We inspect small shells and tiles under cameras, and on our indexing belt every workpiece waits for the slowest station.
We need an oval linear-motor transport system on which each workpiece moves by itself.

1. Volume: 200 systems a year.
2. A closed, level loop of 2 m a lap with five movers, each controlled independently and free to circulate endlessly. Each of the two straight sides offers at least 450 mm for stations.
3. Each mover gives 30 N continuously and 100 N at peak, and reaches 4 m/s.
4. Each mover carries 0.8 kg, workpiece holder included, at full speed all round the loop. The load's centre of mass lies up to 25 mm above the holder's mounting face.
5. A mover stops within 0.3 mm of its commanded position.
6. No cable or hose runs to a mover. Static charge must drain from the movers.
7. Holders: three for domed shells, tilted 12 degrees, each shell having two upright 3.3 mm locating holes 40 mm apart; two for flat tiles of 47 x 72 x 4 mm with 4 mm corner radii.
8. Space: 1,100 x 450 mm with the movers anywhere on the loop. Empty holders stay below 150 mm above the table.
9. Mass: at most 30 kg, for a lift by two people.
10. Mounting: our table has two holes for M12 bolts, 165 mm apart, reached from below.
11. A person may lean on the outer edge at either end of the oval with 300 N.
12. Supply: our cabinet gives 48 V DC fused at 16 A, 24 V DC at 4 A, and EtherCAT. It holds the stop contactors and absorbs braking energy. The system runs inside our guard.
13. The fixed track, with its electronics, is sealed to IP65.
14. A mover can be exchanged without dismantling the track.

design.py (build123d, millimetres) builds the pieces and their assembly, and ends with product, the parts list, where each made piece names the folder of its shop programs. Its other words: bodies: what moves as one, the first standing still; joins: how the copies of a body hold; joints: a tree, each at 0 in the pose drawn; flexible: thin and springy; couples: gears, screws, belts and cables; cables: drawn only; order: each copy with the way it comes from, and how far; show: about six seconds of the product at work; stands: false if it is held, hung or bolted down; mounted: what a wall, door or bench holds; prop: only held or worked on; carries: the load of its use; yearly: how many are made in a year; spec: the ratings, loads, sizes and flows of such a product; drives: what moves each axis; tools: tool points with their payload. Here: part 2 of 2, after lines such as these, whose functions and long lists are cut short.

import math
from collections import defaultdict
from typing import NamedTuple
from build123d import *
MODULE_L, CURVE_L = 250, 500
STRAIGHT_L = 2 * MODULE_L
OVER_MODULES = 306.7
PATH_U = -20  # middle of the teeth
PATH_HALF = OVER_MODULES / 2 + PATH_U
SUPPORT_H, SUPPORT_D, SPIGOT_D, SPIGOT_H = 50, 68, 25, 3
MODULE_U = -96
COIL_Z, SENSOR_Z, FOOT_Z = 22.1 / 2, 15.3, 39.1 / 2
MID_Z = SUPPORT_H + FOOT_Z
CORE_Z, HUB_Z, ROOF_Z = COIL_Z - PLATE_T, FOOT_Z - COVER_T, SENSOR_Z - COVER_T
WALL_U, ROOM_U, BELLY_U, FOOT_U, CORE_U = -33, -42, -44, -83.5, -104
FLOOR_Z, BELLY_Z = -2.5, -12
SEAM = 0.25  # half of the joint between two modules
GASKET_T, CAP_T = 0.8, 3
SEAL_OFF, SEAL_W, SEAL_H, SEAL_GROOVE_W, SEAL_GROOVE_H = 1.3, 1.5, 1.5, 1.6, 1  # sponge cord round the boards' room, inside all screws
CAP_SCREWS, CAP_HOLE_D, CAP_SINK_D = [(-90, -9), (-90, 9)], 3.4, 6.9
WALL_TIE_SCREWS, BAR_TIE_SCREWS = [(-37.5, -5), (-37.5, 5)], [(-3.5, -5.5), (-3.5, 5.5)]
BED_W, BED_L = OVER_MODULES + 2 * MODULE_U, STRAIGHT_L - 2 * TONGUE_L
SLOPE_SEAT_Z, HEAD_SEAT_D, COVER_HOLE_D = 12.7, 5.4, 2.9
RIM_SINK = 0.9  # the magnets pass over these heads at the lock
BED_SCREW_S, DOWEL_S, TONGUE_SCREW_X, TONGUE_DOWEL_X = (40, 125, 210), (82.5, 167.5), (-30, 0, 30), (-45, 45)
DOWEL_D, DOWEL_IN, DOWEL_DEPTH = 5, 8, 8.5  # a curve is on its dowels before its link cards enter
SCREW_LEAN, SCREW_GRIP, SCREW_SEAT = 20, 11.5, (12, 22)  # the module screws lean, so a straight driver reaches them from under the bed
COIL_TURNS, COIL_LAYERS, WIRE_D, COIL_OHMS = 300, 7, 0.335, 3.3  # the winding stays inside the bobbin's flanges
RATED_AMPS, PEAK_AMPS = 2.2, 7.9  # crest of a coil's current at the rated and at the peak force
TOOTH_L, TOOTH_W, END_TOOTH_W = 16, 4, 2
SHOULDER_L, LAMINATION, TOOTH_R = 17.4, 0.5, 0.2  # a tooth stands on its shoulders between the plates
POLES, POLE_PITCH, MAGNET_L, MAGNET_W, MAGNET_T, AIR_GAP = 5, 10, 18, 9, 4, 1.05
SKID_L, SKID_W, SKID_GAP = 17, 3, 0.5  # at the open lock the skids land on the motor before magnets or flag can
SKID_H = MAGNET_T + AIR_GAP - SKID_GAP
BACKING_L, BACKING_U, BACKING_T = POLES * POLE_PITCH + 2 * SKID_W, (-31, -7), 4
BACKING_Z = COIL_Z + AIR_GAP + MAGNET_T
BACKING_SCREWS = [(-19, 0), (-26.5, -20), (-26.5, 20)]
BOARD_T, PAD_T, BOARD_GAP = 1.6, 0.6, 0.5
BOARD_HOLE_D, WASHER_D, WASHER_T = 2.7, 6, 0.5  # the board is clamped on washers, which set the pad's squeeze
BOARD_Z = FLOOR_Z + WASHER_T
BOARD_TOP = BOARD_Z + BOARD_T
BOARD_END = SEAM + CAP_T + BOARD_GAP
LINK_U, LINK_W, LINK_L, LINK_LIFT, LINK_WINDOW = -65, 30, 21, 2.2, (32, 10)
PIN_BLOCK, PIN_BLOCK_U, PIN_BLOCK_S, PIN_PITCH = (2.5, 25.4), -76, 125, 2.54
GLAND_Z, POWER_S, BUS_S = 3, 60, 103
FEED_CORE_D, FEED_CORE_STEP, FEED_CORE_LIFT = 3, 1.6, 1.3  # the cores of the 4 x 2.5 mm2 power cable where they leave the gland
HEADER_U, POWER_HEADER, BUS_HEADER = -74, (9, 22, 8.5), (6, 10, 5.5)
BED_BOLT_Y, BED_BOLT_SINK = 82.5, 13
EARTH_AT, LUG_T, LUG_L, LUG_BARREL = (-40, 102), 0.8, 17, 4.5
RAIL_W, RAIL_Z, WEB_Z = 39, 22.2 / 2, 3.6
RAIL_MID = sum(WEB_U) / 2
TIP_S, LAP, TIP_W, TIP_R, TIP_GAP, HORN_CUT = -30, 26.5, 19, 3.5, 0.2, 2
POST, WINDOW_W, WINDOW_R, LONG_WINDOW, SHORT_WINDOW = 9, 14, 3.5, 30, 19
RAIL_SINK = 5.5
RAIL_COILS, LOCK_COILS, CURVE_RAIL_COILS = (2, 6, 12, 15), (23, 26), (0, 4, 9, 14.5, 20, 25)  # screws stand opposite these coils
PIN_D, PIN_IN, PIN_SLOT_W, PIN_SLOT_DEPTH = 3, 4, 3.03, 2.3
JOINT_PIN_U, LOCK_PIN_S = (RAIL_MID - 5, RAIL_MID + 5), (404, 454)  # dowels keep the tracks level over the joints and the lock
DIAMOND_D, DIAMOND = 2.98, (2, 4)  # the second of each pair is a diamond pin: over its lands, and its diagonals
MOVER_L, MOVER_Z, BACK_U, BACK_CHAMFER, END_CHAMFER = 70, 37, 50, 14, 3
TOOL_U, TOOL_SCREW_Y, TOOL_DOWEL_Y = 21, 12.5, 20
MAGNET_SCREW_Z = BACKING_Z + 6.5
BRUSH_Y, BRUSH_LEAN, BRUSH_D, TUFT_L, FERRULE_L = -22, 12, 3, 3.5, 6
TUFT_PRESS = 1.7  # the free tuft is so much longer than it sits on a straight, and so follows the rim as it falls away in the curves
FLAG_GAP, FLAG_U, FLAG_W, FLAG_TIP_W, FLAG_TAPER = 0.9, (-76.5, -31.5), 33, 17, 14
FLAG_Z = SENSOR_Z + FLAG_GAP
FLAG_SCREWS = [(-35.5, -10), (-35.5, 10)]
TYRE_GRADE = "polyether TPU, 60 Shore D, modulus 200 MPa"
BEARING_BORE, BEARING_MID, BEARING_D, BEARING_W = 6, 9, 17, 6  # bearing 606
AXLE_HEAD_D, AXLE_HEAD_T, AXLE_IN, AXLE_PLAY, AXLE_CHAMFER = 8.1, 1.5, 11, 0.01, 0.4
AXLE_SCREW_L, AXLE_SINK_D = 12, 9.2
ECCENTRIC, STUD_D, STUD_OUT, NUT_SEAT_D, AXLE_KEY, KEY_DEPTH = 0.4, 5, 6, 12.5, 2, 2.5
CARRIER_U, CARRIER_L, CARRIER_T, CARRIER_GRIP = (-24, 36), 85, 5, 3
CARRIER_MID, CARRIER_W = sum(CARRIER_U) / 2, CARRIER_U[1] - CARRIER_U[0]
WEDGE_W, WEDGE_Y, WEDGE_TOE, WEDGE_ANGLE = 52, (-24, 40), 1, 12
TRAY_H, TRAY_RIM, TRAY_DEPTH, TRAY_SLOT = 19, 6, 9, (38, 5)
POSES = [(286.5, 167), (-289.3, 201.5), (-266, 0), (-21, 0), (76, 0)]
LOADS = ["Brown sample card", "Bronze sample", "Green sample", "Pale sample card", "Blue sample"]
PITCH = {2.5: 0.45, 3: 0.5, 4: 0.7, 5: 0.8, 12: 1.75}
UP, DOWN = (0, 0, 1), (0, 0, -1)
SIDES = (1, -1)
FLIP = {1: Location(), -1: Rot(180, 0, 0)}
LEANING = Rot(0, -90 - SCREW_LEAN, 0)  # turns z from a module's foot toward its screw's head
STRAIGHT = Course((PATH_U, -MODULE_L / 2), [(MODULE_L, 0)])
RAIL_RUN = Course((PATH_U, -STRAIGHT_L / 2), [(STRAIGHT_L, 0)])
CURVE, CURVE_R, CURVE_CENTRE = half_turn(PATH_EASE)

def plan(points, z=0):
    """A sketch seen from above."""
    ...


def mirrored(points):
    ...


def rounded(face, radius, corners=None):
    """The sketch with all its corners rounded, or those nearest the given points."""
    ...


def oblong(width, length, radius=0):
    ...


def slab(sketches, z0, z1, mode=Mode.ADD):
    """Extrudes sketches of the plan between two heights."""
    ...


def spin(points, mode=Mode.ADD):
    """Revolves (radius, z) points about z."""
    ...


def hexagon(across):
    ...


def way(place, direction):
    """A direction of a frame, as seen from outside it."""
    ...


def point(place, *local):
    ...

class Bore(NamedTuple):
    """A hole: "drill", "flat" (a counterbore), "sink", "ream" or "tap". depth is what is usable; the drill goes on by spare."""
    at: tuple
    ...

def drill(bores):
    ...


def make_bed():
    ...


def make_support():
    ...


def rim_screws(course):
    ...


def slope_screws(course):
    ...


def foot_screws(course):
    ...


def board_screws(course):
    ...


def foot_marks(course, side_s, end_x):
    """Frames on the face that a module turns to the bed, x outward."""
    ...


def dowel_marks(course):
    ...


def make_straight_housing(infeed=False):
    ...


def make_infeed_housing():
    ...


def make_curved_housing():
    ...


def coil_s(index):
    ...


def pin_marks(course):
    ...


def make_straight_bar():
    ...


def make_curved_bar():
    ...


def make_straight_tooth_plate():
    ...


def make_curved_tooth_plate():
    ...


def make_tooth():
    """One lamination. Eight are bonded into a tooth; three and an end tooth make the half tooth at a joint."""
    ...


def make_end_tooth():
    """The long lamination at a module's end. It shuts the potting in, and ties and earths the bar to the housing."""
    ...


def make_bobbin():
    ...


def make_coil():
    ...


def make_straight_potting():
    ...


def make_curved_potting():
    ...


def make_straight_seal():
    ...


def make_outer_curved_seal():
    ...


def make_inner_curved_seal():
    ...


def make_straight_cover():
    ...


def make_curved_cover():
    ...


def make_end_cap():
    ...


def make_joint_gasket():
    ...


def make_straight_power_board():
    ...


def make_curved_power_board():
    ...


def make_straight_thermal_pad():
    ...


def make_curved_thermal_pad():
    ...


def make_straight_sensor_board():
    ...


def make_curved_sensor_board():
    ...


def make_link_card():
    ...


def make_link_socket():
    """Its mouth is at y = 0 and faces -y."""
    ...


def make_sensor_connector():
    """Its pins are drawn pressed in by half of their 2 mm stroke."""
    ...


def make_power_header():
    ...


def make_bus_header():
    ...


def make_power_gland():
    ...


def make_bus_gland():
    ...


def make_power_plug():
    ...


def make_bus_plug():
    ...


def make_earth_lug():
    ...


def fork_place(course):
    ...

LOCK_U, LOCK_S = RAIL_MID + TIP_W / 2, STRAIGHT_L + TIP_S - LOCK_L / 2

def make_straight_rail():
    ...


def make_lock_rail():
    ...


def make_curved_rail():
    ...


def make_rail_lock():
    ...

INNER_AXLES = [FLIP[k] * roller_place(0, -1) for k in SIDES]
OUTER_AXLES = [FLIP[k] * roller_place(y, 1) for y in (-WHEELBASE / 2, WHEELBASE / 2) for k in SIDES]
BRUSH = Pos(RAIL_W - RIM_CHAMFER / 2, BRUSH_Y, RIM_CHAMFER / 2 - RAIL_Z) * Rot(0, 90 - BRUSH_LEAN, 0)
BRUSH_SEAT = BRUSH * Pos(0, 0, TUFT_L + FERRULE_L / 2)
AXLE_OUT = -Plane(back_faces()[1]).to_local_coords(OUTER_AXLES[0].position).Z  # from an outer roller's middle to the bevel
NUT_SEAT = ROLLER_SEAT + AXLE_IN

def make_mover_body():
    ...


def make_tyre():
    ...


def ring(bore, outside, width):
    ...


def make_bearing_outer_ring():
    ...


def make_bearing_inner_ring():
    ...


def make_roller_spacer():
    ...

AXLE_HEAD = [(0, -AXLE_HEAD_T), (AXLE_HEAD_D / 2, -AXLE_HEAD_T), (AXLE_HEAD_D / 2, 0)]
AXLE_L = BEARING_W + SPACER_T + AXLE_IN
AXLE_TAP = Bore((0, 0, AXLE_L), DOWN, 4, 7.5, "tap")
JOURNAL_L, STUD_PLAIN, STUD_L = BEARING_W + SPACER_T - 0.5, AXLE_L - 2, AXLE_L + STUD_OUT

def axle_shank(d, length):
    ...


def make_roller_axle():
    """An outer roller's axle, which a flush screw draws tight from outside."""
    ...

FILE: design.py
def make_eccentric_axle():
    """An inner roller's axle. A key in its end turns it to set the preload or to take up wear, and a nut locks it."""
    with BuildPart() as axle:
        spin(AXLE_HEAD + axle_shank(STUD_D, STUD_L))
        with Locations((0, ECCENTRIC)):
            Cylinder((BEARING_BORE - AXLE_PLAY) / 2, JOURNAL_L, align=(Align.CENTER, Align.CENTER, Align.MIN))
        drill([Bore((0, 0, STUD_L), DOWN, AXLE_KEY, KEY_DEPTH + 1)])
        slab(hexagon(AXLE_KEY + 0.05), STUD_L - KEY_DEPTH, STUD_L, Mode.SUBTRACT)
    return axle.part


BACKING_BORES = [Bore((*p, BACKING_T), DOWN, 3, BACKING_T + 1.5, "tap") for p in BACKING_SCREWS]


def backing_plan():
    return Pos(sum(BACKING_U) / 2, 0) * oblong(BACKING_U[1] - BACKING_U[0], BACKING_L, 1.5)


def make_backing_plate():
    with BuildPart() as plate:
        extrude(backing_plan(), BACKING_T)
        drill(BACKING_BORES)
    return plate.part


def make_magnet():
    with BuildPart() as magnet:
        extrude(oblong(MAGNET_L, MAGNET_W), MAGNET_T)
    return magnet.part


def make_skid():
    with BuildPart() as skid:
        extrude(oblong(SKID_L, SKID_W, 1.2), SKID_H, taper=1)
        chamfer(skid.faces().sort_by(Axis.Z)[-1].edges(), 0.6)
    return skid.part


def make_encoder_flag():
    half = [(FLAG_U[1], FLAG_W / 2), (FLAG_U[0] + FLAG_TAPER, FLAG_W / 2), (FLAG_U[0], FLAG_TIP_W / 2)]
    with BuildPart() as flag:
        extrude(rounded(plan(half + mirrored(half)), 2), BOARD_T)
        with Locations(*FLAG_SCREWS):
            Hole(BOARD_HOLE_D / 2)
    return flag.part


def make_static_brush():
    """A ferrule with a tuft of carbon fibre; z = 0 is the rail's bare chamfer, which bends the tuft aside. It is drawn at its free length."""
    with BuildPart() as brush:
        spin([(0, -TUFT_PRESS), (0.5, -TUFT_PRESS), (0.5, TUFT_L), (BRUSH_D / 2, TUFT_L), (BRUSH_D / 2, TUFT_L + FERRULE_L), (0, TUFT_L + FERRULE_L)])
    return brush.part


# Carriers and what they carry

def carrier_bores(top, pin_depth):
    screws = [(TOOL_U - CARRIER_MID, k * TOOL_SCREW_Y) for k in SIDES]
    return [*(Bore((*p, 0), UP, 5.5, CARRIER_GRIP + 1) for p in screws), *(Bore((*p, top), DOWN, 10.5, top - CARRIER_GRIP, "flat") for p in screws),
            *(Bore((TOOL_U - CARRIER_MID, k * TOOL_DOWEL_Y, 0), UP, 3.2, pin_depth) for k in SIDES)]


def carrier_plan():
    return oblong(CARRIER_W, CARRIER_L, 2)


def tray_pocket():
    return oblong(CARRIER_W - 2 * TRAY_RIM, CARRIER_L - 2 * TRAY_RIM, 4.5)


def tray_slot():
    return Pos(0, 0, TRAY_H - TRAY_DEPTH + 1 + TRAY_SLOT[1] / 2) * Rot(90, 0, 0) * oblong(*TRAY_SLOT, 1.8)


def wedge_z(y):
    return CARRIER_T + WEDGE_TOE + (WEDGE_Y[1] - y) * math.tan(math.radians(WEDGE_ANGLE))


def saddle_bores():
    """Its dowels go right through, and hold the workpiece against the curves' pull."""
    return carrier_bores(wedge_z(WEDGE_Y[0]), wedge_z(WEDGE_Y[0]) + 0.5)


def tray_bores():
    return carrier_bores(TRAY_H, 4)


def make_saddle():
    with BuildPart() as saddle:
        extrude(carrier_plan(), CARRIER_T)
        with BuildSketch(Plane.YZ):
            Polygon(*((y, CARRIER_T) for y in WEDGE_Y), *((y, wedge_z(y)) for y in WEDGE_Y[::-1]), align=None)
        extrude(amount=WEDGE_W / 2, both=True)
        drill(saddle_bores())
    return saddle.part


def make_tray():
    with BuildPart() as tray:
        extrude(carrier_plan(), TRAY_H)
        slab(tray_pocket(), TRAY_H - TRAY_DEPTH, TRAY_H, Mode.SUBTRACT)
        extrude(tray_slot(), CARRIER_L, both=True, mode=Mode.SUBTRACT)
        drill(tray_bores())
    return tray.part


SAMPLE_Y, SADDLE_DOWEL_L = 5, 30
SAMPLE_SEAT = Pos(0, SAMPLE_Y, wedge_z(SAMPLE_Y)) * Rot(-WEDGE_ANGLE, 0, 0)
SAMPLE_ROWS = [(-46, 16, -9, 0), (-37, 24, -9, 9), (-22, 27, -9, 17), (-4, 26, -9, 24), (14, 25, -9, 29), (36, 24, -9, 29)]  # y, half width, bottom, top


def make_sample():
    """A domed workpiece with a slanted front; its tail hooks over the saddle's wedge."""
    with BuildPart() as sample:
        for y, half, low, top in SAMPLE_ROWS:
            with BuildSketch(Plane.XZ.offset(-y)):
                with BuildLine():
                    Spline((half, low), (0.7 * half, top - 0.2 * (top - low)), (0, top), (-0.7 * half, top - 0.2 * (top - low)), (-half, low))
                    Line((-half, low), (half, low))
                make_face()
        loft()
        split(bisect_by=Plane((0, 35, 0), z_dir=(0, 1, 0.85)), keep=Keep.BOTTOM)
        with BuildSketch(Plane.YZ):
            crest = (WEDGE_Y[0] - SAMPLE_Y) / math.cos(math.radians(WEDGE_ANGLE))
            Polygon((crest, 0), (crest + 20 * math.tan(math.radians(WEDGE_ANGLE)), -20), (CARRIER_L, -20), (CARRIER_L, 0), align=None)
        extrude(amount=CARRIER_W, both=True, mode=Mode.SUBTRACT)
        drill([Bore((TOOL_U - CARRIER_MID, k * TOOL_DOWEL_Y, 0), UP, 3.3, SADDLE_DOWEL_L - 4, "flat").placed(SAMPLE_SEAT.inverse()) for k in SIDES])
    return sample.part


def make_sample_card():
    with BuildPart() as card:
        extrude(oblong(CARRIER_W - 2 * TRAY_RIM - 1, CARRIER_L - 2 * TRAY_RIM - 1, 4), 4)
    return card.part


# Standard parts

def button_screw(d, length):
    """ISO 7380."""
    head, height, key = {2.5: (4.7, 1.4, 1.5), 5: (9.5, 2.75, 3)}[d]
    with BuildPart() as screw:
        spin([(0, -length), (d / 2, -length), (d / 2, 0), (head / 2, 0), (0.46 * head, 0.4 * height), (0.22 * head, height), (0, height)])
        slab(hexagon(key), 0.3 * height, height, Mode.SUBTRACT)
    return screw.part


def cap_screw(d, length):
    """ISO 4762."""
    head, key = {3: (5.5, 2.5), 4: (7, 3), 5: (8.5, 4), 12: (18, 10)}[d]
    with BuildPart() as screw:
        spin([(0, -length), (d / 2, -length), (d / 2, 0), (head / 2, 0), (head / 2, 0.9 * d), (head / 2 - 0.1 * d, d), (0, d)])
        slab(hexagon(key), 0.45 * d, d, Mode.SUBTRACT)
    return screw.part


def sunk_screw(d, length):
    """ISO 10642."""
    with BuildPart() as screw:
        spin([(0, -length), (d / 2, -length), (d / 2, -0.62 * d), (1.12 * d, 0), (0, 0)])
        slab(hexagon({3: 2, 4: 2.5}[d]), -0.43 * d, 0, Mode.SUBTRACT)
    return screw.part


def make_axle_nut():
    """ISO 4032 M5."""
    with BuildPart() as nut:
        spin([(2.5, 0), (4, 0), (4.7, 0.55), (4.7, 4.15), (4, 4.7), (2.5, 4.7)])
        slab(hexagon(8), 0, 4.7, Mode.INTERSECT)
    return nut.part


def make_brush_screw():
    """ISO 4026 M3 x 10."""
    with BuildPart() as screw:
        spin([(0, -10), (1.15, -10), (1.5, -9.65), (1.5, 0), (0, 0)])
        slab(hexagon(1.5), -2, 0, Mode.SUBTRACT)
    return screw.part


def dowel(d, length):
    """ISO 2338."""
    with BuildPart() as pin:
        Cylinder(d / 2, length, align=(Align.CENTER, Align.CENTER, Align.MIN))
        chamfer(pin.edges().filter_by(GeomType.CIRCLE), d / 10)
    return pin.part


def make_diamond_pin():
    """Its lower half is round; the upper half bears on two lands, at +y and -y."""
    across, along = (v / 2 for v in DIAMOND)
    with BuildSketch() as head:
        Polygon((across, 0), (0, along), (-across, 0), (0, -along))
        Circle(DIAMOND_D / 2, mode=Mode.INTERSECT)
    with BuildPart() as pin:
        add(dowel(PIN_D, 2 * PIN_IN))
        with BuildSketch(Plane.XY.offset(PIN_IN)):
            Circle(PIN_D)
            add(head.sketch, mode=Mode.SUBTRACT)
        extrude(amount=PIN_IN, mode=Mode.SUBTRACT)
    return pin.part


# Layout: every copy's place, with the joins and the order in which it all goes together

PLACES, JOINS = defaultdict(list), []
HALVES = [Pos(0, 0, MID_Z) * Rot(0, 0, a) for a in (0, 180)]  # right straight and far curve; left straight and near curve
RUNS = [half * Pos(OVER_MODULES / 2, 0) for half in HALVES]
ENDS = [half * Pos(0, STRAIGHT_L / 2) for half in HALVES]
RUN_ON_Y = STRAIGHT_L / 2 + 32  # past the straight rail's end, where a mover's skids pass between the rim screws
INFEED = RUNS[1] * Pos(0, -MODULE_L / 2)
OUTWARD, INWARD, FORWARD, BACKWARD = Rot(0, 90, 0), Rot(0, -90, 0), Rot(-90, 0, 0), Rot(90, 0, 0)  # where z is turned to


def put(piece, place):
    PLACES[piece].append(place)
    return f"{piece}-{len(PLACES[piece])}"


def step(names, place, direction=UP, travel=45):
    return {"put": names, "from": way(place, direction), "travel": travel}


def fit(piece, places, travel=45):
    """Copies that go in together along their own z."""
    return step([put(piece, p) for p in places], places[0], UP, travel)


def aside(name, steps, place, direction=UP, travel=45):
    return [{"group": name, "steps": steps}, step(["@" + name], place, direction, travel)]


def lay_electronics(course, place, kind, infeed):
    pad = put(f"{kind} thermal pad", place * Pos(0, 0, FLOOR_Z))
    board = put(f"{kind} power board", place * Pos(0, 0, BOARD_Z))
    parts = [put("Link socket", place * course.at(s, LINK_U, BOARD_TOP) * Rot(0, 0, a)) for s, a in ((BOARD_END, 0), (course.length - BOARD_END, 180))]
    parts += [put("Sensor connector", place * course.at(s + PIN_BLOCK_S, PIN_BLOCK_U, BOARD_TOP)) for s in range(0, round(course.length), MODULE_L)]
    if infeed:
        parts += [put(piece, place * course.at(s, HEADER_U, BOARD_TOP)) for piece, s in (("Power header", POWER_S), ("Bus header", BUS_S))]
    JOINS.extend([part, board, "solder"] for part in parts)
    steps = [step([pad], place), fit("Board washer", [place * Pos(*p, FLOOR_Z) for p in board_screws(course)]),
             *aside(board + " fitted", [{"put": [board]}, step(parts, place)], place),
             fit("Short screw", [place * Pos(*p, BOARD_TOP) for p in board_screws(course)])]
    if infeed:
        steps += [fit(piece, [place * course.at(s, MODULE_U, GLAND_Z) * INWARD]) for piece, s in (("Power gland", POWER_S), ("Bus gland", BUS_S))]
    return board, steps


def lay_stack(place, count):
    """Bonded laminations, from z = 0 up."""
    stack = [put("Tooth", place * Pos(0, 0, k * LAMINATION)) for k in range(count)]
    JOINS.extend([a, b, "glue"] for a, b in zip(stack, stack[1:]))
    return stack


def lay_dowels(piece, places, holder):
    """m6 in H7, with retaining compound."""
    pins = fit(piece, places)
    JOINS.extend([pin, holder, "glue"] for pin in pins["put"])
    return pins


def lay_module(course, place, infeed=False):
    """One motor module, built on the bench. Gives its name and its group."""
    kind = "Curved" if course is CURVE else "Straight"
    housing = put("Infeed housing" if infeed else f"{kind} housing", place)
    faces = {1: place, -1: place * (Rot(0, 180, 0) if course is CURVE else FLIP[-1])}
    plates = {k: put(f"{kind} tooth plate", faces[k] * Pos(0, 0, CORE_Z)) for k in SIDES}
    covers = {k: put(f"{kind} cover", faces[k]) for k in SIDES}
    cords = [("Outer curved seal", Pos()), ("Inner curved seal", Pos())]
    if course is STRAIGHT:
        cords = [("Straight seal", Pos()), ("Straight seal", Pos(FOOT_U - ROOM_U - 2 * SEAL_OFF, 0, HUB_Z - COIL_Z))]
    seals = {k: [put(piece, faces[k] * shift) for piece, shift in cords] for k in SIDES}
    JOINS.extend([cord, covers[k], "glue"] for k in SIDES for cord in seals[k])
    JOINS.extend([plate, housing, "glue"] for plate in plates.values())  # bedded in the potting resin, which seals them
    rim = {k: fit("Rim screw", [faces[k] * Pos(*p, COIL_Z - RIM_SINK) for p in rim_screws(course)]) for k in SIDES}
    seats = [*((*p, SLOPE_SEAT_Z) for p in slope_screws(course)), *((*p, FOOT_Z) for p in foot_screws(course))]
    shut = {k: fit("Cover screw", [faces[k] * Pos(*p) for p in seats]) for k in SIDES}
    board, electronics = lay_electronics(course, place, kind, infeed)
    steps = [{"put": [housing]}, *electronics]

    ends = [place * course.at(SEAM) * BACKWARD, place * course.at(course.length - SEAM) * FORWARD]
    for end in ends:
        cap = put("End cap", end * Pos(0, 0, -CAP_T))
        JOINS.append([cap, housing, "glue"])  # bedded in flange sealant
        steps += [step([cap], end), fit("Cap screw", [end * Pos(*p, -0.09) for p in CAP_SCREWS])]

    bar, resin, bobbins = put(f"{kind} bar", place), put(f"{kind} potting", place), []
    for s in course.coils:
        seat = place * course.at(s, PATH_U)
        bobbin, coil = put("Bobbin", seat), put("Coil", seat)
        bobbins.append(bobbin)
        JOINS.extend([[coil, bobbin, "linked"], [coil, board, "solder"], [coil, resin, "glue"]])
        steps += aside(coil + " wound", [{"put": [bobbin]}, {"put": [coil], "in_place": "wound"}], seat, (1, 0, 0), 50)
    steps += [step([plates[-1]], faces[-1]),
              *aside(covers[-1] + " with seals", [{"put": [covers[-1]]}, step(seals[-1], faces[-1], DOWN)], faces[-1]), shut[-1]]

    # the teeth are glued into the lower plate, which shuts its slots; they go in as stacks, here leaf by leaf
    teeth = [lay_stack(place * course.at(s, PATH_U) * FORWARD * Pos(0, 0, -TOOTH_W / 2), round(TOOTH_W / LAMINATION)) for s in course.teeth]
    JOINS.extend([tooth[0], plates[-1], "glue"] for tooth in teeth)
    JOINS.extend([tooth[0], bobbin, "glue"] for tooth, bobbin in zip(teeth[::2], bobbins))
    JOINS.extend([name, resin, "glue"] for name in (housing, bar, *plates.values(), *(tooth[0] for tooth in teeth[1::2])))
    steps += [*(step(list(leaves), place) for leaves in zip(*teeth)), step([bar], place), rim[-1]]
    for end in ends:
        tie, face = put("End tooth", end * Pos(PATH_U, 0, -END_TOOTH_W)), end * Pos(0, 0, LAMINATION - END_TOOTH_W)
        half = lay_stack(face * Pos(PATH_U, 0), round(END_TOOTH_W / LAMINATION) - 1)
        JOINS.extend([tie, name, "glue"] for name in (half[0], resin))
        steps += [*(step([leaf], end) for leaf in (tie, *half)), fit("Short screw", [face * Pos(*p) for p in WALL_TIE_SCREWS]),
                  fit("Rim screw", [face * Pos(*p) for p in BAR_TIE_SCREWS])]

    sensor = put(f"{kind} sensor board", faces[-1] * Pos(0, 0, -ROOF_Z))
    JOINS.append([sensor, covers[1], "glue"])
    steps += [{"put": [resin], "in_place": "poured"}, step([plates[1]], place), rim[1],
              *aside(covers[1] + " with sensor", [{"put": [covers[1]]}, step([sensor, *seals[1]], place, DOWN)], place), shut[1],
              *(lay_dowels("Rail dowel", [place * mark * Pos(-PIN_IN, 0) * OUTWARD], bar) for mark in pin_marks(course))]
    name = housing.replace("housing", "module")
    return "@" + name, {"group": name, "steps": steps}


def lay_joint(place, side, linked=True):
    """The self-adhesive gasket and the link card at a joint, put on from one side."""
    gasket, behind = put("Joint gasket", place * BACKWARD * Pos(0, 0, -GASKET_T / 2)), Vector(point(place, 0, -side * CAP_T, 0))
    cap = min(range(len(PLACES["End cap"])), key=lambda k: (PLACES["End cap"][k].position - behind).length)
    JOINS.append([gasket, f"End cap-{cap + 1}", "glue"])
    steps = [step([gasket], place, (0, side, 0))]
    if linked:
        steps.append(step([put("Link card", place * Pos(LINK_U, 0, BOARD_TOP + LINK_LIFT))], place, (0, side, 0)))
    return steps


def lay_module_dowels(course, modules):
    return lay_dowels("Module dowel", [m * mark * Pos(-DOWEL_IN, 0) * OUTWARD for m in modules for mark in dowel_marks(course)], "Bed-1")


def lay_module_screws(course, modules):
    return fit("Module screw", [m * mark * LEANING * Pos(0, 0, SCREW_GRIP) for m in modules for mark in foot_marks(course, BED_SCREW_S, TONGUE_SCREW_X)], 90)


def lay_motor():
    bolts = [Pos(0, k * BED_BOLT_Y) for k in SIDES]
    steps = [{"put": [put("Bed", HALVES[0])]}]
    for run in RUNS:
        modules = [run * Pos(0, k * MODULE_L / 2) for k in (-1, 1)]
        fed = run is RUNS[1]
        (first, first_group), (second, second_group) = lay_module(STRAIGHT, modules[0], fed), lay_module(STRAIGHT, modules[1])
        pair = [first_group, {"put": [first]}, *lay_joint(run, 1), second_group, step([second], run, (0, 1, 0))]
        steps += [lay_module_dowels(STRAIGHT, modules), *aside("left straight" if fed else "right straight", pair, run, (1, 0, 0)), lay_module_screws(STRAIGHT, modules)]
        # the ring stays open behind the infeed
        steps += lay_joint(run * Pos(0, -MODULE_L), -1, linked=not fed) + lay_joint(run * Pos(0, MODULE_L), 1)
    for end in ENDS:
        name, group = lay_module(CURVE, end)
        steps += [lay_module_dowels(CURVE, [end]), group, step([name], end, (0, 1, 0)), lay_module_screws(CURVE, [end])]
    return steps + [step([put("Support", p) for p in bolts], HALVES[0], DOWN),
                    fit("Bed bolt", [p * Pos(0, 0, MID_Z + FOOT_Z - BED_BOLT_SINK) for p in bolts], 70)]


def lay_rail_screws(course, place, coils):
    return [fit("Rail screw", [place * course.at(coil_s(k), RAIL_W - RAIL_SINK) * OUTWARD], 60) for k in coils]


def rail_under(place):
    x, y, _ = place.position
    if abs(y) > STRAIGHT_L / 2 + LAP / 2:
        return "Curved rail-2" if y > 0 else "Curved rail-1"
    return straight_rail_at(x)


def straight_rail_at(x):
    return "Straight rail-1" if x > 0 else "Lock rail-1"


def lay_pin_pair(places, holder):
    """A round dowel locates; a diamond pin, lands up and down, levels and takes up the scatter of their distance."""
    return [lay_dowels(piece, [place], holder) for piece, place in zip(("Joint dowel", "Diamond pin"), places)]


def lay_curved_rail(end):
    steps = []
    for joint, k, along in ((end * CURVE.at(TIP_S), 1, FORWARD), (end * fork_place(CURVE), -1, BACKWARD)):
        steps += lay_pin_pair([joint * Pos(u, -k * PIN_IN) * along for u in JOINT_PIN_U], straight_rail_at(joint.position.X))
    steps += [step([put("Curved rail", end)], end, (0, 1, 0), 280), *lay_rail_screws(CURVE, end, CURVE_RAIL_COILS)]
    for place in (end * CURVE.at(TIP_S) * Pos(RAIL_MID, -POST) * BACKWARD, end * fork_place(CURVE) * Pos(RAIL_MID, POST) * FORWARD):
        steps.append({"put": [put("Draw screw", place)], "path": [way(place, (0, 0, 18)), [0, 0, 40]]})
    return steps


class Mover(NamedTuple):
    name: str
    place: Location
    body: str
    fixed: list
    rollers: list
    magnets: list
    group: dict
    loading: list


def lay_mover(number, y, heading, load):
    """All of a mover's screws go in with threadlocker. Its eccentrics are set on the rail, before the carrier goes on."""
    name, place = f"mover {number}", Pos(0, y, MID_Z) * Rot(0, 0, heading) * Pos(OVER_MODULES / 2, 0)
    before = {piece: len(places) for piece, places in PLACES.items()}
    body = put("Mover body", place)
    steps, rollers, magnets = [{"put": [body]}], [], []
    for axle in INNER_AXLES + OUTER_AXLES:
        eccentric = len(rollers) < len(INNER_AXLES)
        roller = axle * Pos(0, ECCENTRIC if eccentric else 0)
        seat, side = place * roller * Pos(0, 0, -BEARING_W / 2), (0, -1 if roller.position.Y < -1 else 1, 0)
        tyre, outer, inner = put("Tyre", place * roller), put("Bearing outer ring", seat), put("Bearing inner ring", seat)
        JOINS.append([tyre, outer, "overmould"])
        rollers.append((tyre, outer, place * roller))
        steps += [step([put("Roller spacer", seat * Pos(0, 0, BEARING_W))], place, side, 60),
                  *aside(tyre + " on its bearing", [{"put": [outer, inner]}, step([tyre], seat)], place, side, 60),
                  {"put": [put("Eccentric axle" if eccentric else "Roller axle", place * axle * Pos(0, 0, -BEARING_W / 2))],
                   "path": [way(seat, (0, 0, -(STUD_L if eccentric else AXLE_L) - 1.5)), way(place, [60 * v for v in side])]},
                  fit("Axle nut", [place * axle * Pos(0, 0, NUT_SEAT)]) if eccentric else fit("Axle screw", [place * axle * Pos(0, 0, AXLE_OUT - 0.12)])]
    for k in SIDES:
        jaw = place * FLIP[k]
        plate = put("Backing plate", jaw * Pos(0, 0, BACKING_Z))
        poles = [put("Magnet", jaw * Pos(PATH_U, (n - (POLES - 1) / 2) * POLE_PITCH, BACKING_Z - MAGNET_T)) for n in range(POLES)]  # north and south in turn; unlike poles face each other
        skids = [put("Skid", jaw * Pos(BACKING_U[0] + SKID_L / 2, n * (BACKING_L - SKID_W) / 2, BACKING_Z) * FLIP[-1]) for n in SIDES]
        JOINS.extend([copy, plate, "glue"] for copy in poles + skids)
        magnets.append(poles[POLES // 2])
        steps += [*aside(plate + " with magnets", [{"put": [plate]}, step(poles + skids, jaw, DOWN)], jaw, (0, 1, 0), 70),
                  fit("Magnet screw", [jaw * Pos(*p, MAGNET_SCREW_Z) for p in BACKING_SCREWS])]
    steps += [step([put("Encoder flag", place * Pos(0, 0, FLAG_Z))], place, (-1, 0, 0)),
              fit("Short screw", [place * Pos(*p, FLAG_Z) * FLIP[-1] for p in FLAG_SCREWS], 70)]

    top = place * Pos(CARRIER_MID, 0, MOVER_Z)
    pins = lay_dowels("Tray dowel" if load.endswith("card") else "Saddle dowel", [place * Pos(TOOL_U, k * TOOL_DOWEL_Y, MOVER_Z - 4.5) for k in SIDES], body)
    if load.endswith("card"):
        carrier, sample = put("Tray", top), put(load, top * Pos(0, 0, TRAY_H - TRAY_DEPTH))
    else:
        carrier, sample = put("Saddle", top), put(load, top * SAMPLE_SEAT)
    JOINS.append([sample, carrier, "rests"])
    loading = [fit("Static brush", [place * BRUSH]), fit("Brush screw", [place * BRUSH_SEAT * Pos(0, -BRUSH_D / 2 - 10) * BACKWARD], 15),
               pins, step([carrier], place), fit("Carrier screw", [place * Pos(TOOL_U, k * TOOL_SCREW_Y, MOVER_Z + CARRIER_GRIP) for k in SIDES]), step([sample], place)]
    turning = {copy for tyre, outer, _ in rollers for copy in (tyre, outer)}
    mine = [f"{piece}-{n + 1}" for piece, places in PLACES.items() for n in range(before.get(piece, 0), len(places))]
    return Mover(name, place, body, [copy for copy in mine if copy not in turning], rollers, magnets, {"group": name, "steps": steps}, loading)


def lay_rails_and_movers():
    """The right-hand movers run on over the open end of their rail; the others go in through the lock."""
    steps = [step([put("Straight rail", RUNS[0])], RUNS[0], (1, 0, 0)), *lay_rail_screws(RAIL_RUN, RUNS[0], RAIL_COILS + LOCK_COILS[:1]),
             step([put("Lock rail", RUNS[1])], RUNS[1], (1, 0, 0)), *lay_rail_screws(RAIL_RUN, RUNS[1], RAIL_COILS), *lay_curved_rail(ENDS[1])]
    for mover, (y, _) in zip(MOVERS[2:], POSES[2:]):
        steps += [mover.group, {"put": ["@" + mover.name], "path": [[0, RUN_ON_Y - y, 0], [130, 0, 0]]}]
    steps += lay_curved_rail(ENDS[0])
    lock = RUNS[1] * RAIL_RUN.at(LOCK_S)
    for mover, (y, heading) in zip(MOVERS[:2], POSES[:2]):
        steps += [mover.group, {"put": ["@" + mover.name], "turn": {"at": [0, y, MID_Z], "axis": UP, "angle": 180 - heading},
                                "path": [[0, lock.position.Y - y, 0], [-130, 0, 0]]}]
    piece = put("Rail lock", lock)
    pins = lay_pin_pair([RUNS[1] * RAIL_RUN.at(s, LOCK_U + PIN_IN) * INWARD * Rot(0, 0, 90) for s in LOCK_PIN_S], piece)
    steps += [*aside("lock with dowels", [{"put": [piece]}, *pins], lock, (1, 0, 0)), *lay_rail_screws(RAIL_RUN, RUNS[1], LOCK_COILS)]
    return steps + [s for mover in MOVERS for s in mover.loading]


MOVERS = [lay_mover(k + 1, *pose, load) for k, (pose, load) in enumerate(zip(POSES, LOADS))]
ORDER = lay_motor() + lay_rails_and_movers()

# Motion. A mover has one axis, the endless loop with its clothoids. It is written as a slide along the straights and a turn
# about either curve's centre; the rail allows only one after the other, and no mover passes another

TURN_Y = STRAIGHT_L / 2 + CURVE_CENTRE + CURVE_R - PATH_HALF
HALF_LAP = 2 * TURN_Y + math.pi * PATH_HALF
LAP_L = 2 * HALF_LAP


def loop_joint(name, y, heading):
    """The turn has no range, for the loop is endless. A mover that stands in a curve leaves it before it slides."""
    joint = {"name": name, "type": "turn-slide", "on": "track", "moves": name, "at": [0, y, MID_Z], "axis": [0, 1, 0], "about": UP,
             "range": {"slide": [round(k * TURN_Y - y, 2) for k in (-1, 1)]}}
    if heading % 180:
        joint["after"] = {name + ".slide": round(math.copysign(TURN_Y, y) - y, 2), name + ".turn": 180 - heading}
    return joint


def lap_pose(distance):
    """Slide and heading at a distance from the near end of the right straight."""
    halves, rest = divmod(distance, HALF_LAP)
    y = min(rest, 2 * TURN_Y) - TURN_Y
    return -y if halves % 2 else y, 180 * halves + math.degrees(max(rest - 2 * TURN_Y, 0) / PATH_HALF)


def lap_distance(y, heading):
    halves, turned = divmod(heading, 180)
    return halves * HALF_LAP + TURN_Y + (-y if halves else y) + math.radians(turned) * PATH_HALF


def work_cycle():
    """The movers queue up on the right straight, run round the loop as a train, and part to their stations."""
    starts = [lap_distance(*pose) for pose in POSES]
    ahead = [d - LAP_L if d > starts[-1] else d for d in starts]
    queue = [ahead[-1] + 60 - 105 * (len(ahead) - 1 - k) - d for k, d in enumerate(ahead)]
    train = [d + LAP_L - max(queue) for d in queue]
    frames, last = [], [0] * len(starts)
    for goal, seconds in ((queue, 2), (train, 2.5), ([LAP_L] * len(starts), 2)):
        corners = [n * HALF_LAP + c for n in range(5) for c in (0, 2 * TURN_Y)]
        times = sorted({1, *((c - d - a) / (b - a) for d, a, b in zip(starts, last, goal) for c in corners if d + a < c < d + b)})
        for t0, t1 in zip([0, *times], times):
            move = {}
            for mover, pose, d, a, b in zip(MOVERS, POSES, starts, last, goal):
                y, heading = lap_pose(d + a + (b - a) * t1)
                move |= {mover.name + ".slide": round(y - pose[0], 2), mover.name + ".turn": round(heading - pose[1], 2)}
            frames.append({"move": move, "seconds": round(seconds * (t1 - t0), 3), "steady": True})
        last = goal
    return frames


def infeed_cables():
    def at(s, u, z, direction=(1, 0, 0)):
        return ["track", point(INFEED * STRAIGHT.at(s), u, 0, z), way(INFEED, direction)]

    cables = []
    for s, d, colour, plug in ((POWER_S, 9, "orange", "Power plug"), (BUS_S, 6, "green", "Bus plug")):
        end = PLACES[plug][0].position
        cables.append({"d": d, "finish": colour + " rubber", "through": [
            at(s, MODULE_U + 8, GLAND_Z, (-1, 0, 0)), at(s, MODULE_U - BED_W / 2 - end.X + CABLE_R, GLAND_Z, (-1, 0, 0)),
            ["track", (end.X, MODULE_L - s, MID_Z + GLAND_Z - CABLE_R), DOWN], ["track", tuple(end), (0, 1, 0)]]})
    for k, side, colour in ((-1.5, -1, "red"), (-0.5, 1, "black"), (0.5, -1, "white"), (1.5, 1, "yellow")):  # 2.5 mm2 each: 48 V, 0 V, 24 V, earth
        z = GLAND_Z + side * FEED_CORE_LIFT
        cables.append({"d": FEED_CORE_D, "finish": colour + " plastic", "through": [
            at(POWER_S + FEED_CORE_STEP * k, MODULE_U + 8, z), at(POWER_S + 3.5 * k, HEADER_U - POWER_HEADER[0] / 2, z)]})
    plug = PLACES["Power plug"][0].position
    cables.append({"d": 3, "finish": "yellow plastic", "through": [
        ["track", point(EARTH, 0, -LUG_L, LUG_BARREL / 2), (0, 1, 0)], ["track", (plug.X - 6.2, plug.Y, plug.Z), (0, 1, 0)]]})
    return cables + [{"d": 4, "finish": "green plastic", "through": [at(BUS_S, MODULE_U + 8, GLAND_Z), at(BUS_S, HEADER_U - BUS_HEADER[0] / 2, GLAND_Z)]}]


CABLE_R = 30
put("Power plug", Pos(0, MODULE_L - POWER_S + CABLE_R, 13) * FORWARD)
put("Bus plug", Pos(28, MODULE_L - BUS_S + CABLE_R, 7) * FORWARD)
EARTH = Pos(*EARTH_AT, SUPPORT_H) * FLIP[-1]
ORDER += [fit("Earth lug", [EARTH]), fit("Earth screw", [EARTH * Pos(0, 0, LUG_T)]), step(["Power plug-1", "Bus plug-1"], HALVES[0], (0, 1, 0), 400)]


def copies(piece, shape):
    return [place * shape for place in PLACES[piece]]


if __name__ == "__main__":
    assembly = Compound(children=[
        *copies("Bed", make_bed()),  # Bed
        *copies("Support", make_support()),  # Support
        *copies("Straight housing", make_straight_housing()),  # Straight housing
        *copies("Infeed housing", make_infeed_housing()),  # Infeed housing
        *copies("Curved housing", make_curved_housing()),  # Curved housing
        *copies("Straight bar", make_straight_bar()),  # Straight bar
        *copies("Curved bar", make_curved_bar()),  # Curved bar
        *copies("Straight tooth plate", make_straight_tooth_plate()),  # Straight tooth plate
        *copies("Curved tooth plate", make_curved_tooth_plate()),  # Curved tooth plate
        *copies("Tooth", make_tooth()),  # Tooth
        *copies("End tooth", make_end_tooth()),  # End tooth
        *copies("Bobbin", make_bobbin()),  # Bobbin
        *copies("Coil", make_coil()),  # Coil
        *copies("Straight potting", make_straight_potting()),  # Straight potting
        *copies("Curved potting", make_curved_potting()),  # Curved potting
        *copies("Straight cover", make_straight_cover()),  # Straight cover
        *copies("Curved cover", make_curved_cover()),  # Curved cover
        *copies("End cap", make_end_cap()),  # End cap
        *copies("Joint gasket", make_joint_gasket()),  # Joint gasket
        *copies("Straight power board", make_straight_power_board()),  # Straight power board
        *copies("Curved power board", make_curved_power_board()),  # Curved power board
        *copies("Straight thermal pad", make_straight_thermal_pad()),  # Straight thermal pad
        *copies("Curved thermal pad", make_curved_thermal_pad()),  # Curved thermal pad
        *copies("Straight sensor board", make_straight_sensor_board()),  # Straight sensor board
        *copies("Curved sensor board", make_curved_sensor_board()),  # Curved sensor board
        *copies("Link card", make_link_card()),  # Link card
        *copies("Link socket", make_link_socket()),  # Link socket
        *copies("Sensor connector", make_sensor_connector()),  # Sensor connector
        *copies("Power header", make_power_header()),  # Power header
        *copies("Bus header", make_bus_header()),  # Bus header
        *copies("Power gland", make_power_gland()),  # Power gland
        *copies("Bus gland", make_bus_gland()),  # Bus gland
        *copies("Power plug", make_power_plug()),  # Power plug
        *copies("Bus plug", make_bus_plug()),  # Bus plug
        *copies("Straight rail", make_straight_rail()),  # Straight rail
        *copies("Lock rail", make_lock_rail()),  # Lock rail
        *copies("Curved rail", make_curved_rail()),  # Curved rail
        *copies("Rail lock", make_rail_lock()),  # Rail lock
        *copies("Mover body", make_mover_body()),  # Mover body
        *copies("Tyre", make_tyre()),  # Tyre
        *copies("Bearing outer ring", make_bearing_outer_ring()),  # Bearing outer ring
        *copies("Bearing inner ring", make_bearing_inner_ring()),  # Bearing inner ring
        *copies("Roller spacer", make_roller_spacer()),  # Roller spacer
        *copies("Roller axle", make_roller_axle()),  # Roller axle
        *copies("Eccentric axle", make_eccentric_axle()),  # Eccentric axle
        *copies("Skid", make_skid()),  # Skid
        *copies("Backing plate", make_backing_plate()),  # Backing plate
        *copies("Magnet", make_magnet()),  # Magnet
        *copies("Encoder flag", make_encoder_flag()),  # Encoder flag
        *copies("Static brush", make_static_brush()),  # Static brush
        *copies("Saddle", make_saddle()),  # Saddle
        *copies("Tray", make_tray()),  # Tray
        *copies("Bronze sample", make_sample()),  # Bronze sample
        *copies("Green sample", make_sample()),  # Green sample
        *copies("Blue sample", make_sample()),  # Blue sample
        *copies("Brown sample card", make_sample_card()),  # Brown sample card
        *copies("Pale sample card", make_sample_card()),  # Pale sample card
        *copies("Rim screw", button_screw(2.5, 5)),  # Rim screw
        *copies("Short screw", button_screw(2.5, 6)),  # Short screw
        *copies("Cover screw", button_screw(2.5, 8)),  # Cover screw
        *copies("Carrier screw", button_screw(5, 10)),  # Carrier screw
        *copies("Magnet screw", cap_screw(3, 6)),  # Magnet screw
        *copies("Draw screw", cap_screw(3, 16)),  # Draw screw
        *copies("Rail screw", cap_screw(4, 40)),  # Rail screw
        *copies("Module screw", cap_screw(5, 20)),  # Module screw
        *copies("Bed bolt", cap_screw(12, 45)),  # Bed bolt
        *copies("Cap screw", sunk_screw(3, 8)),  # Cap screw
        *copies("Axle screw", sunk_screw(AXLE_TAP.d, AXLE_SCREW_L)),  # Axle screw
        *copies("Axle nut", make_axle_nut()),  # Axle nut
        *copies("Brush screw", make_brush_screw()),  # Brush screw
        *copies("Module dowel", dowel(DOWEL_D, 2 * DOWEL_IN)),  # Module dowel
        *copies("Rail dowel", dowel(PIN_D, 6)),  # Rail dowel
        *copies("Joint dowel", dowel(PIN_D, 2 * PIN_IN)),  # Joint dowel
        *copies("Diamond pin", make_diamond_pin()),  # Diamond pin
        *copies("Tray dowel", dowel(3, 8)),  # Tray dowel
        *copies("Saddle dowel", dowel(3, SADDLE_DOWEL_L)),  # Saddle dowel
        *copies("Board washer", ring(BOARD_HOLE_D, WASHER_D, WASHER_T)),  # Board washer
        *copies("Earth lug", make_earth_lug()),  # Earth lug
        *copies("Earth screw", button_screw(5, 8)),  # Earth screw
        *copies("Straight seal", make_straight_seal()),  # Straight seal
        *copies("Outer curved seal", make_outer_curved_seal()),  # Outer curved seal
        *copies("Inner curved seal", make_inner_curved_seal()),  # Inner curved seal
    ])


def made(material, finish, *pieces, **more):
    return {piece: {"folder": piece.lower().replace(" ", "_"), "material": material, "finish": finish, **more} for piece in pieces}


def axle_thread(male, d, start, end):
    return {"male": male, "d": d, "pitch": PITCH[d], "from": (0, 0, start), "to": (0, 0, end)}


FORCE_RATED, FORCE_PEAK, SPEED, PAYLOAD = 30, 100, 4000, 0.8

product = {
    "name": "Oval linear-motor transport system, 2 m loop with five movers",
    "yearly": 200,
    "pieces": {
        **made("aluminium 6061-T6", "aluminium", "Bed", "Support", "Curved housing", "Straight bar", "Curved bar", "Mover body"),
        **made("aluminium 6063-T6", "aluminium", "Straight housing", "Infeed housing"),
        **made("aluminium 5052-H32", "aluminium", "End cap"),
        **made("aluminium 6061-T6", "#2b2926 anodised aluminium", "Straight rail", "Lock rail", "Curved rail", "Rail lock"),
        **made("PBT-GF30 V0", "#1e1f22 plastic", "Straight tooth plate", "Curved tooth plate"),
        **made("PBT-GF30 V0", "#24262b plastic", "Straight cover", "Curved cover"),
        **made("PBT-GF30 V0", "#d9d2b8 plastic", "Bobbin"),
        **made("electrical steel M400-50A", "steel", "Tooth", "End tooth"),
        **made("foam", "black rubber", "Joint gasket"),  # closed-cell EPDM
        **made("silicone", "#8fa3b8 plastic", "Straight thermal pad", "Curved thermal pad"),
        **made("FR4", "#1f6b3a plastic", "Straight power board", "Curved power board", "Straight sensor board", "Curved sensor board", "Link card"),
        **made("FR4", "black plastic", "Encoder flag"),
        **made("TPU", "#cdbf9c plastic", "Tyre", grade=TYRE_GRADE),
        **made("PA6", "black plastic", "Skid"),
        **made("stainless steel 303", "stainless steel", "Roller spacer"),
        **made("stainless steel 303", "stainless steel", "Roller axle", threads=[axle_thread(False, AXLE_TAP.d, AXLE_L - AXLE_TAP.depth, AXLE_L)]),
        **made("stainless steel 303", "stainless steel", "Eccentric axle", threads=[axle_thread(True, STUD_D, STUD_PLAIN, STUD_L)]),
        **made("mild steel S235", "black paint", "Backing plate"),
        **made("acetal (POM)", "white plastic", "Saddle", "Tray"),
        "Coil": {"bought": f"enamelled copper wire {WIRE_D} mm, grade 1, class 180, motor coil of {COIL_TURNS} turns in {COIL_LAYERS} layers, {COIL_OHMS} ohm, 48 V, {PEAK_AMPS} A peak",
                 "material": "copper", "finish": "copper", "grams": 13.5},
        "Straight potting": {"bought": "epoxy potting resin, alumina-filled, 55 g shot", "material": "epoxy", "finish": "#55565a plastic", "grams": 55},
        "Curved potting": {"bought": "epoxy potting resin, alumina-filled, 110 g shot", "material": "epoxy", "finish": "#55565a plastic", "grams": 110},
        "Magnet": {"bought": "neodymium block magnet N45SH 18 x 9 x 4", "material": "steel", "finish": "nickel", "grams": 4.9},
        "Static brush": {"bought": "carbon-fibre antistatic brush, 3 mm ferrule", "finish": "black plastic", "grams": 0.4, "flexible": True},
        "Link socket": {"bought": "card-edge connector 2 x 11, 2.54 mm, right angle, 3 A a contact, 8 contacts a pole", "finish": "black plastic", "grams": 4},
        "Sensor connector": {"bought": "spring-pin connector, 10 way, 2.54 mm", "finish": "black plastic", "grams": 1.5},
        "Power header": {"bought": "keyed wire-to-board connector, 4 way, 20 A", "finish": "green plastic", "grams": 5},
        "Bus header": {"bought": "keyed wire-to-board connector, 4 way, 2 mm", "finish": "white plastic", "grams": 1},
        "Power plug": {"bought": "M23 power plug, 48 V 16 A and 24 V 4 A", "material": "zinc", "finish": "nickel", "grams": 90},
        "Bus plug": {"bought": "RJ45 EtherCAT plug", "finish": "green plastic", "grams": 10},
        "Power gland": {"bought": "GLAND M16"},
        "Bus gland": {"bought": "GLAND M12"},
        "Bearing outer ring": {"bought": "ball bearing 606-2RS, 6 x 17 x 6, C 2.2 kN", "material": "steel", "finish": "steel", "grams": 4.3},
        "Bearing inner ring": {"bought": "ball bearing 606-2RS, 6 x 17 x 6, C 2.2 kN", "material": "steel", "finish": "steel", "grams": 1.6},
        "Rim screw": {"bought": "ISO7380 M2.5x5", "finish": "stainless steel"},
        "Short screw": {"bought": "ISO7380 M2.5x6", "finish": "stainless steel"},
        "Cover screw": {"bought": "ISO7380 M2.5x8", "finish": "stainless steel"},
        "Carrier screw": {"bought": "ISO7380 M5x10", "finish": "stainless steel"},
        "Magnet screw": {"bought": "ISO4762 M3x6", "finish": "stainless steel"},
        "Draw screw": {"bought": "ISO4762 M3x16", "finish": "stainless steel"},
        "Rail screw": {"bought": "ISO4762 M4x40", "finish": "stainless steel"},
        "Module screw": {"bought": "ISO4762 M5x20"},
        "Bed bolt": {"bought": "ISO4762 M12x45"},
        "Cap screw": {"bought": "ISO10642 M3x8"},
        "Axle screw": {"bought": "ISO10642 M4x12", "finish": "stainless steel"},
        "Axle nut": {"bought": "ISO4032 M5", "finish": "stainless steel"},
        "Brush screw": {"bought": "ISO4026 M3x10"},
        "Module dowel": {"bought": "ISO2338 5x16"},
        "Rail dowel": {"bought": "ISO2338 3x6"},
        "Joint dowel": {"bought": "ISO2338 3x8"},
        "Diamond pin": {"bought": "diamond locating pin 3 x 8, head 2.98, hardened", "material": "steel", "finish": "steel", "grams": 0.4},
        "Tray dowel": {"bought": "ISO2338 3x8"},
        "Saddle dowel": {"bought": "ISO2338 3x30"},
        "Board washer": {"bought": "ISO7089 M2.5"},
        "Earth screw": {"bought": "ISO7380 M5x8", "finish": "stainless steel"},
        "Earth lug": {"bought": "toothed ring terminal M5, 2.5 mm2", "material": "copper", "finish": "nickel", "grams": 1.5},
        "Straight seal": {"bought": "self-adhesive EPDM sponge cord 1.5 x 1.5, 250 long", "material": "foam", "finish": "black rubber", "grams": 0.3},
        "Outer curved seal": {"bought": "self-adhesive EPDM sponge cord 1.5 x 1.5, 435 long", "material": "foam", "finish": "black rubber", "grams": 0.5},
        "Inner curved seal": {"bought": "self-adhesive EPDM sponge cord 1.5 x 1.5, 266 long", "material": "foam", "finish": "black rubber", "grams": 0.3},
        "Bronze sample": {"bought": "inspected workpiece, plated shell", "finish": "#6b5642 paint", "grams": 20, "prop": True},
        "Green sample": {"bought": "inspected workpiece, green shell", "finish": "#17c964 plastic", "grams": 20, "prop": True},
        "Blue sample": {"bought": "inspected workpiece, blue shell", "finish": "#35507f plastic", "grams": 20, "prop": True},
        "Brown sample card": {"bought": "inspected workpiece, brown tile", "finish": "#8a5548 plastic", "grams": 15, "prop": True},
        "Pale sample card": {"bought": "inspected workpiece, pale tile", "finish": "#c3d3df plastic", "grams": 15, "prop": True},
    },
    "bodies": {
        "track": ["Bed-1"],
        **{m.name: m.fixed for m in MOVERS},
        **{f"{m.name} roller {k + 1}": [tyre, outer] for m in MOVERS for k, (tyre, outer, _) in enumerate(m.rollers)},
    },
    "joins": JOINS,
    "joints": [
        *(loop_joint(m.name, *pose) for m, pose in zip(MOVERS, POSES)),
        *({"name": f"{m.name} roller {k + 1}", "type": "hinge", "on": m.name, "moves": f"{m.name} roller {k + 1}", "at": tuple(place.position), "axis": way(place, UP)}
          for m in MOVERS for k, (_, _, place) in enumerate(m.rollers)),
    ],
    # the rollers roll on all four rails and through the curves too
    "couples": [{"follows": f"{m.name} roller {k + 1}", "drive": m.name + ".slide", "between": [tyre, rail_under(place)], "friction": True}
                for m in MOVERS for k, (tyre, _, place) in enumerate(m.rollers)],
    "drives": [drive for k, m in enumerate(MOVERS) for drive in (
        {"joint": m.name + ".slide", "with": m.name + ".turn", "by": [f"Coil-{3 + 6 * k}", m.magnets[0]], "rated": FORCE_RATED, "peak": FORCE_PEAK, "speed": SPEED},
        {"joint": m.name + ".turn", "with": m.name + ".slide", "by": [f"Coil-{4 * len(STRAIGHT.coils) + 3 + 6 * k}", m.magnets[1]],
         "rated": round(FORCE_RATED * CURVE_R / 1000, 2), "peak": round(FORCE_PEAK * CURVE_R / 1000, 2), "speed": round(math.degrees(SPEED / CURVE_R))})],
    "tools": [{"on": m.body, "at": point(m.place, TOOL_U, 0, MOVER_Z), "payload_kg": PAYLOAD} for m in MOVERS],
    "carries": [{"on": [m.body], "newtons": round(9.81 * PAYLOAD)} for m in MOVERS],
    # 48 V, fused at 16 A in the cabinet: orange cable, power header, link cards (24 A), then a bridge of four 80 V transistors for each coil (2.2 A, 7.9 A peak).
    # The control shares the 16 A out: it slows the movers' ramps so that they do not all peak at once.
    # Braking energy goes back to a chopper in the cabinet (54 V, on the track's side of the contactors); each board also watches and clamps its bus.
    # 24 V, 2.5 A, from the cabinet: same cable and cards; each board makes 12 V for its gate drivers from it, and 3.3 V for its logic from that.
    # 0 V: one core of that cable, 2.5 mm2 like the others, returns both supplies.
    # Coils: both leads pass the housing's wall in sleeves and are soldered to the pads of their bridge; a shunt in one lead measures the current both ways.
    # Encoders: the sensor boards pick a section, amplify it, and reach the controllers through the spring-pin connectors. A mover's flag is passive copper and has no lead.
    # EtherCAT: green cable, bus header, isolating transformer, then from board to board over the link cards.
    # Earth: one core to the power header, the board's screws and the housing, and on through the end teeth and bars to the rails; one lead to the bed's own screw.
    # The stop button and its two contactors are in the cabinet; they cut the 48 V and leave the 24 V on. There are no brakes or fans.
    # The movers crush and shear: they run only inside the plant's guard, whose door switch is in that stop circuit.
    "cables": infeed_cables(),
    "order": ORDER,
    "show": work_cycle(),
    "stands": False,
    "mounted": ["Support-1", "Support-2"],  # by two M12 bolts from under the table
    "spec": {"grams": 26700, "size": [None, 967.5, None], "volts": 48, "watts": 830, "ip": 65,
             "loads": [{"on": "Curved rail-1", "newtons": 300, "way": DOWN, "at": point(ENDS[1] * CURVE.at(CURVE_L / 2), RAIL_W, 0, RAIL_Z)}]},  # a hand leaning on the rail
}
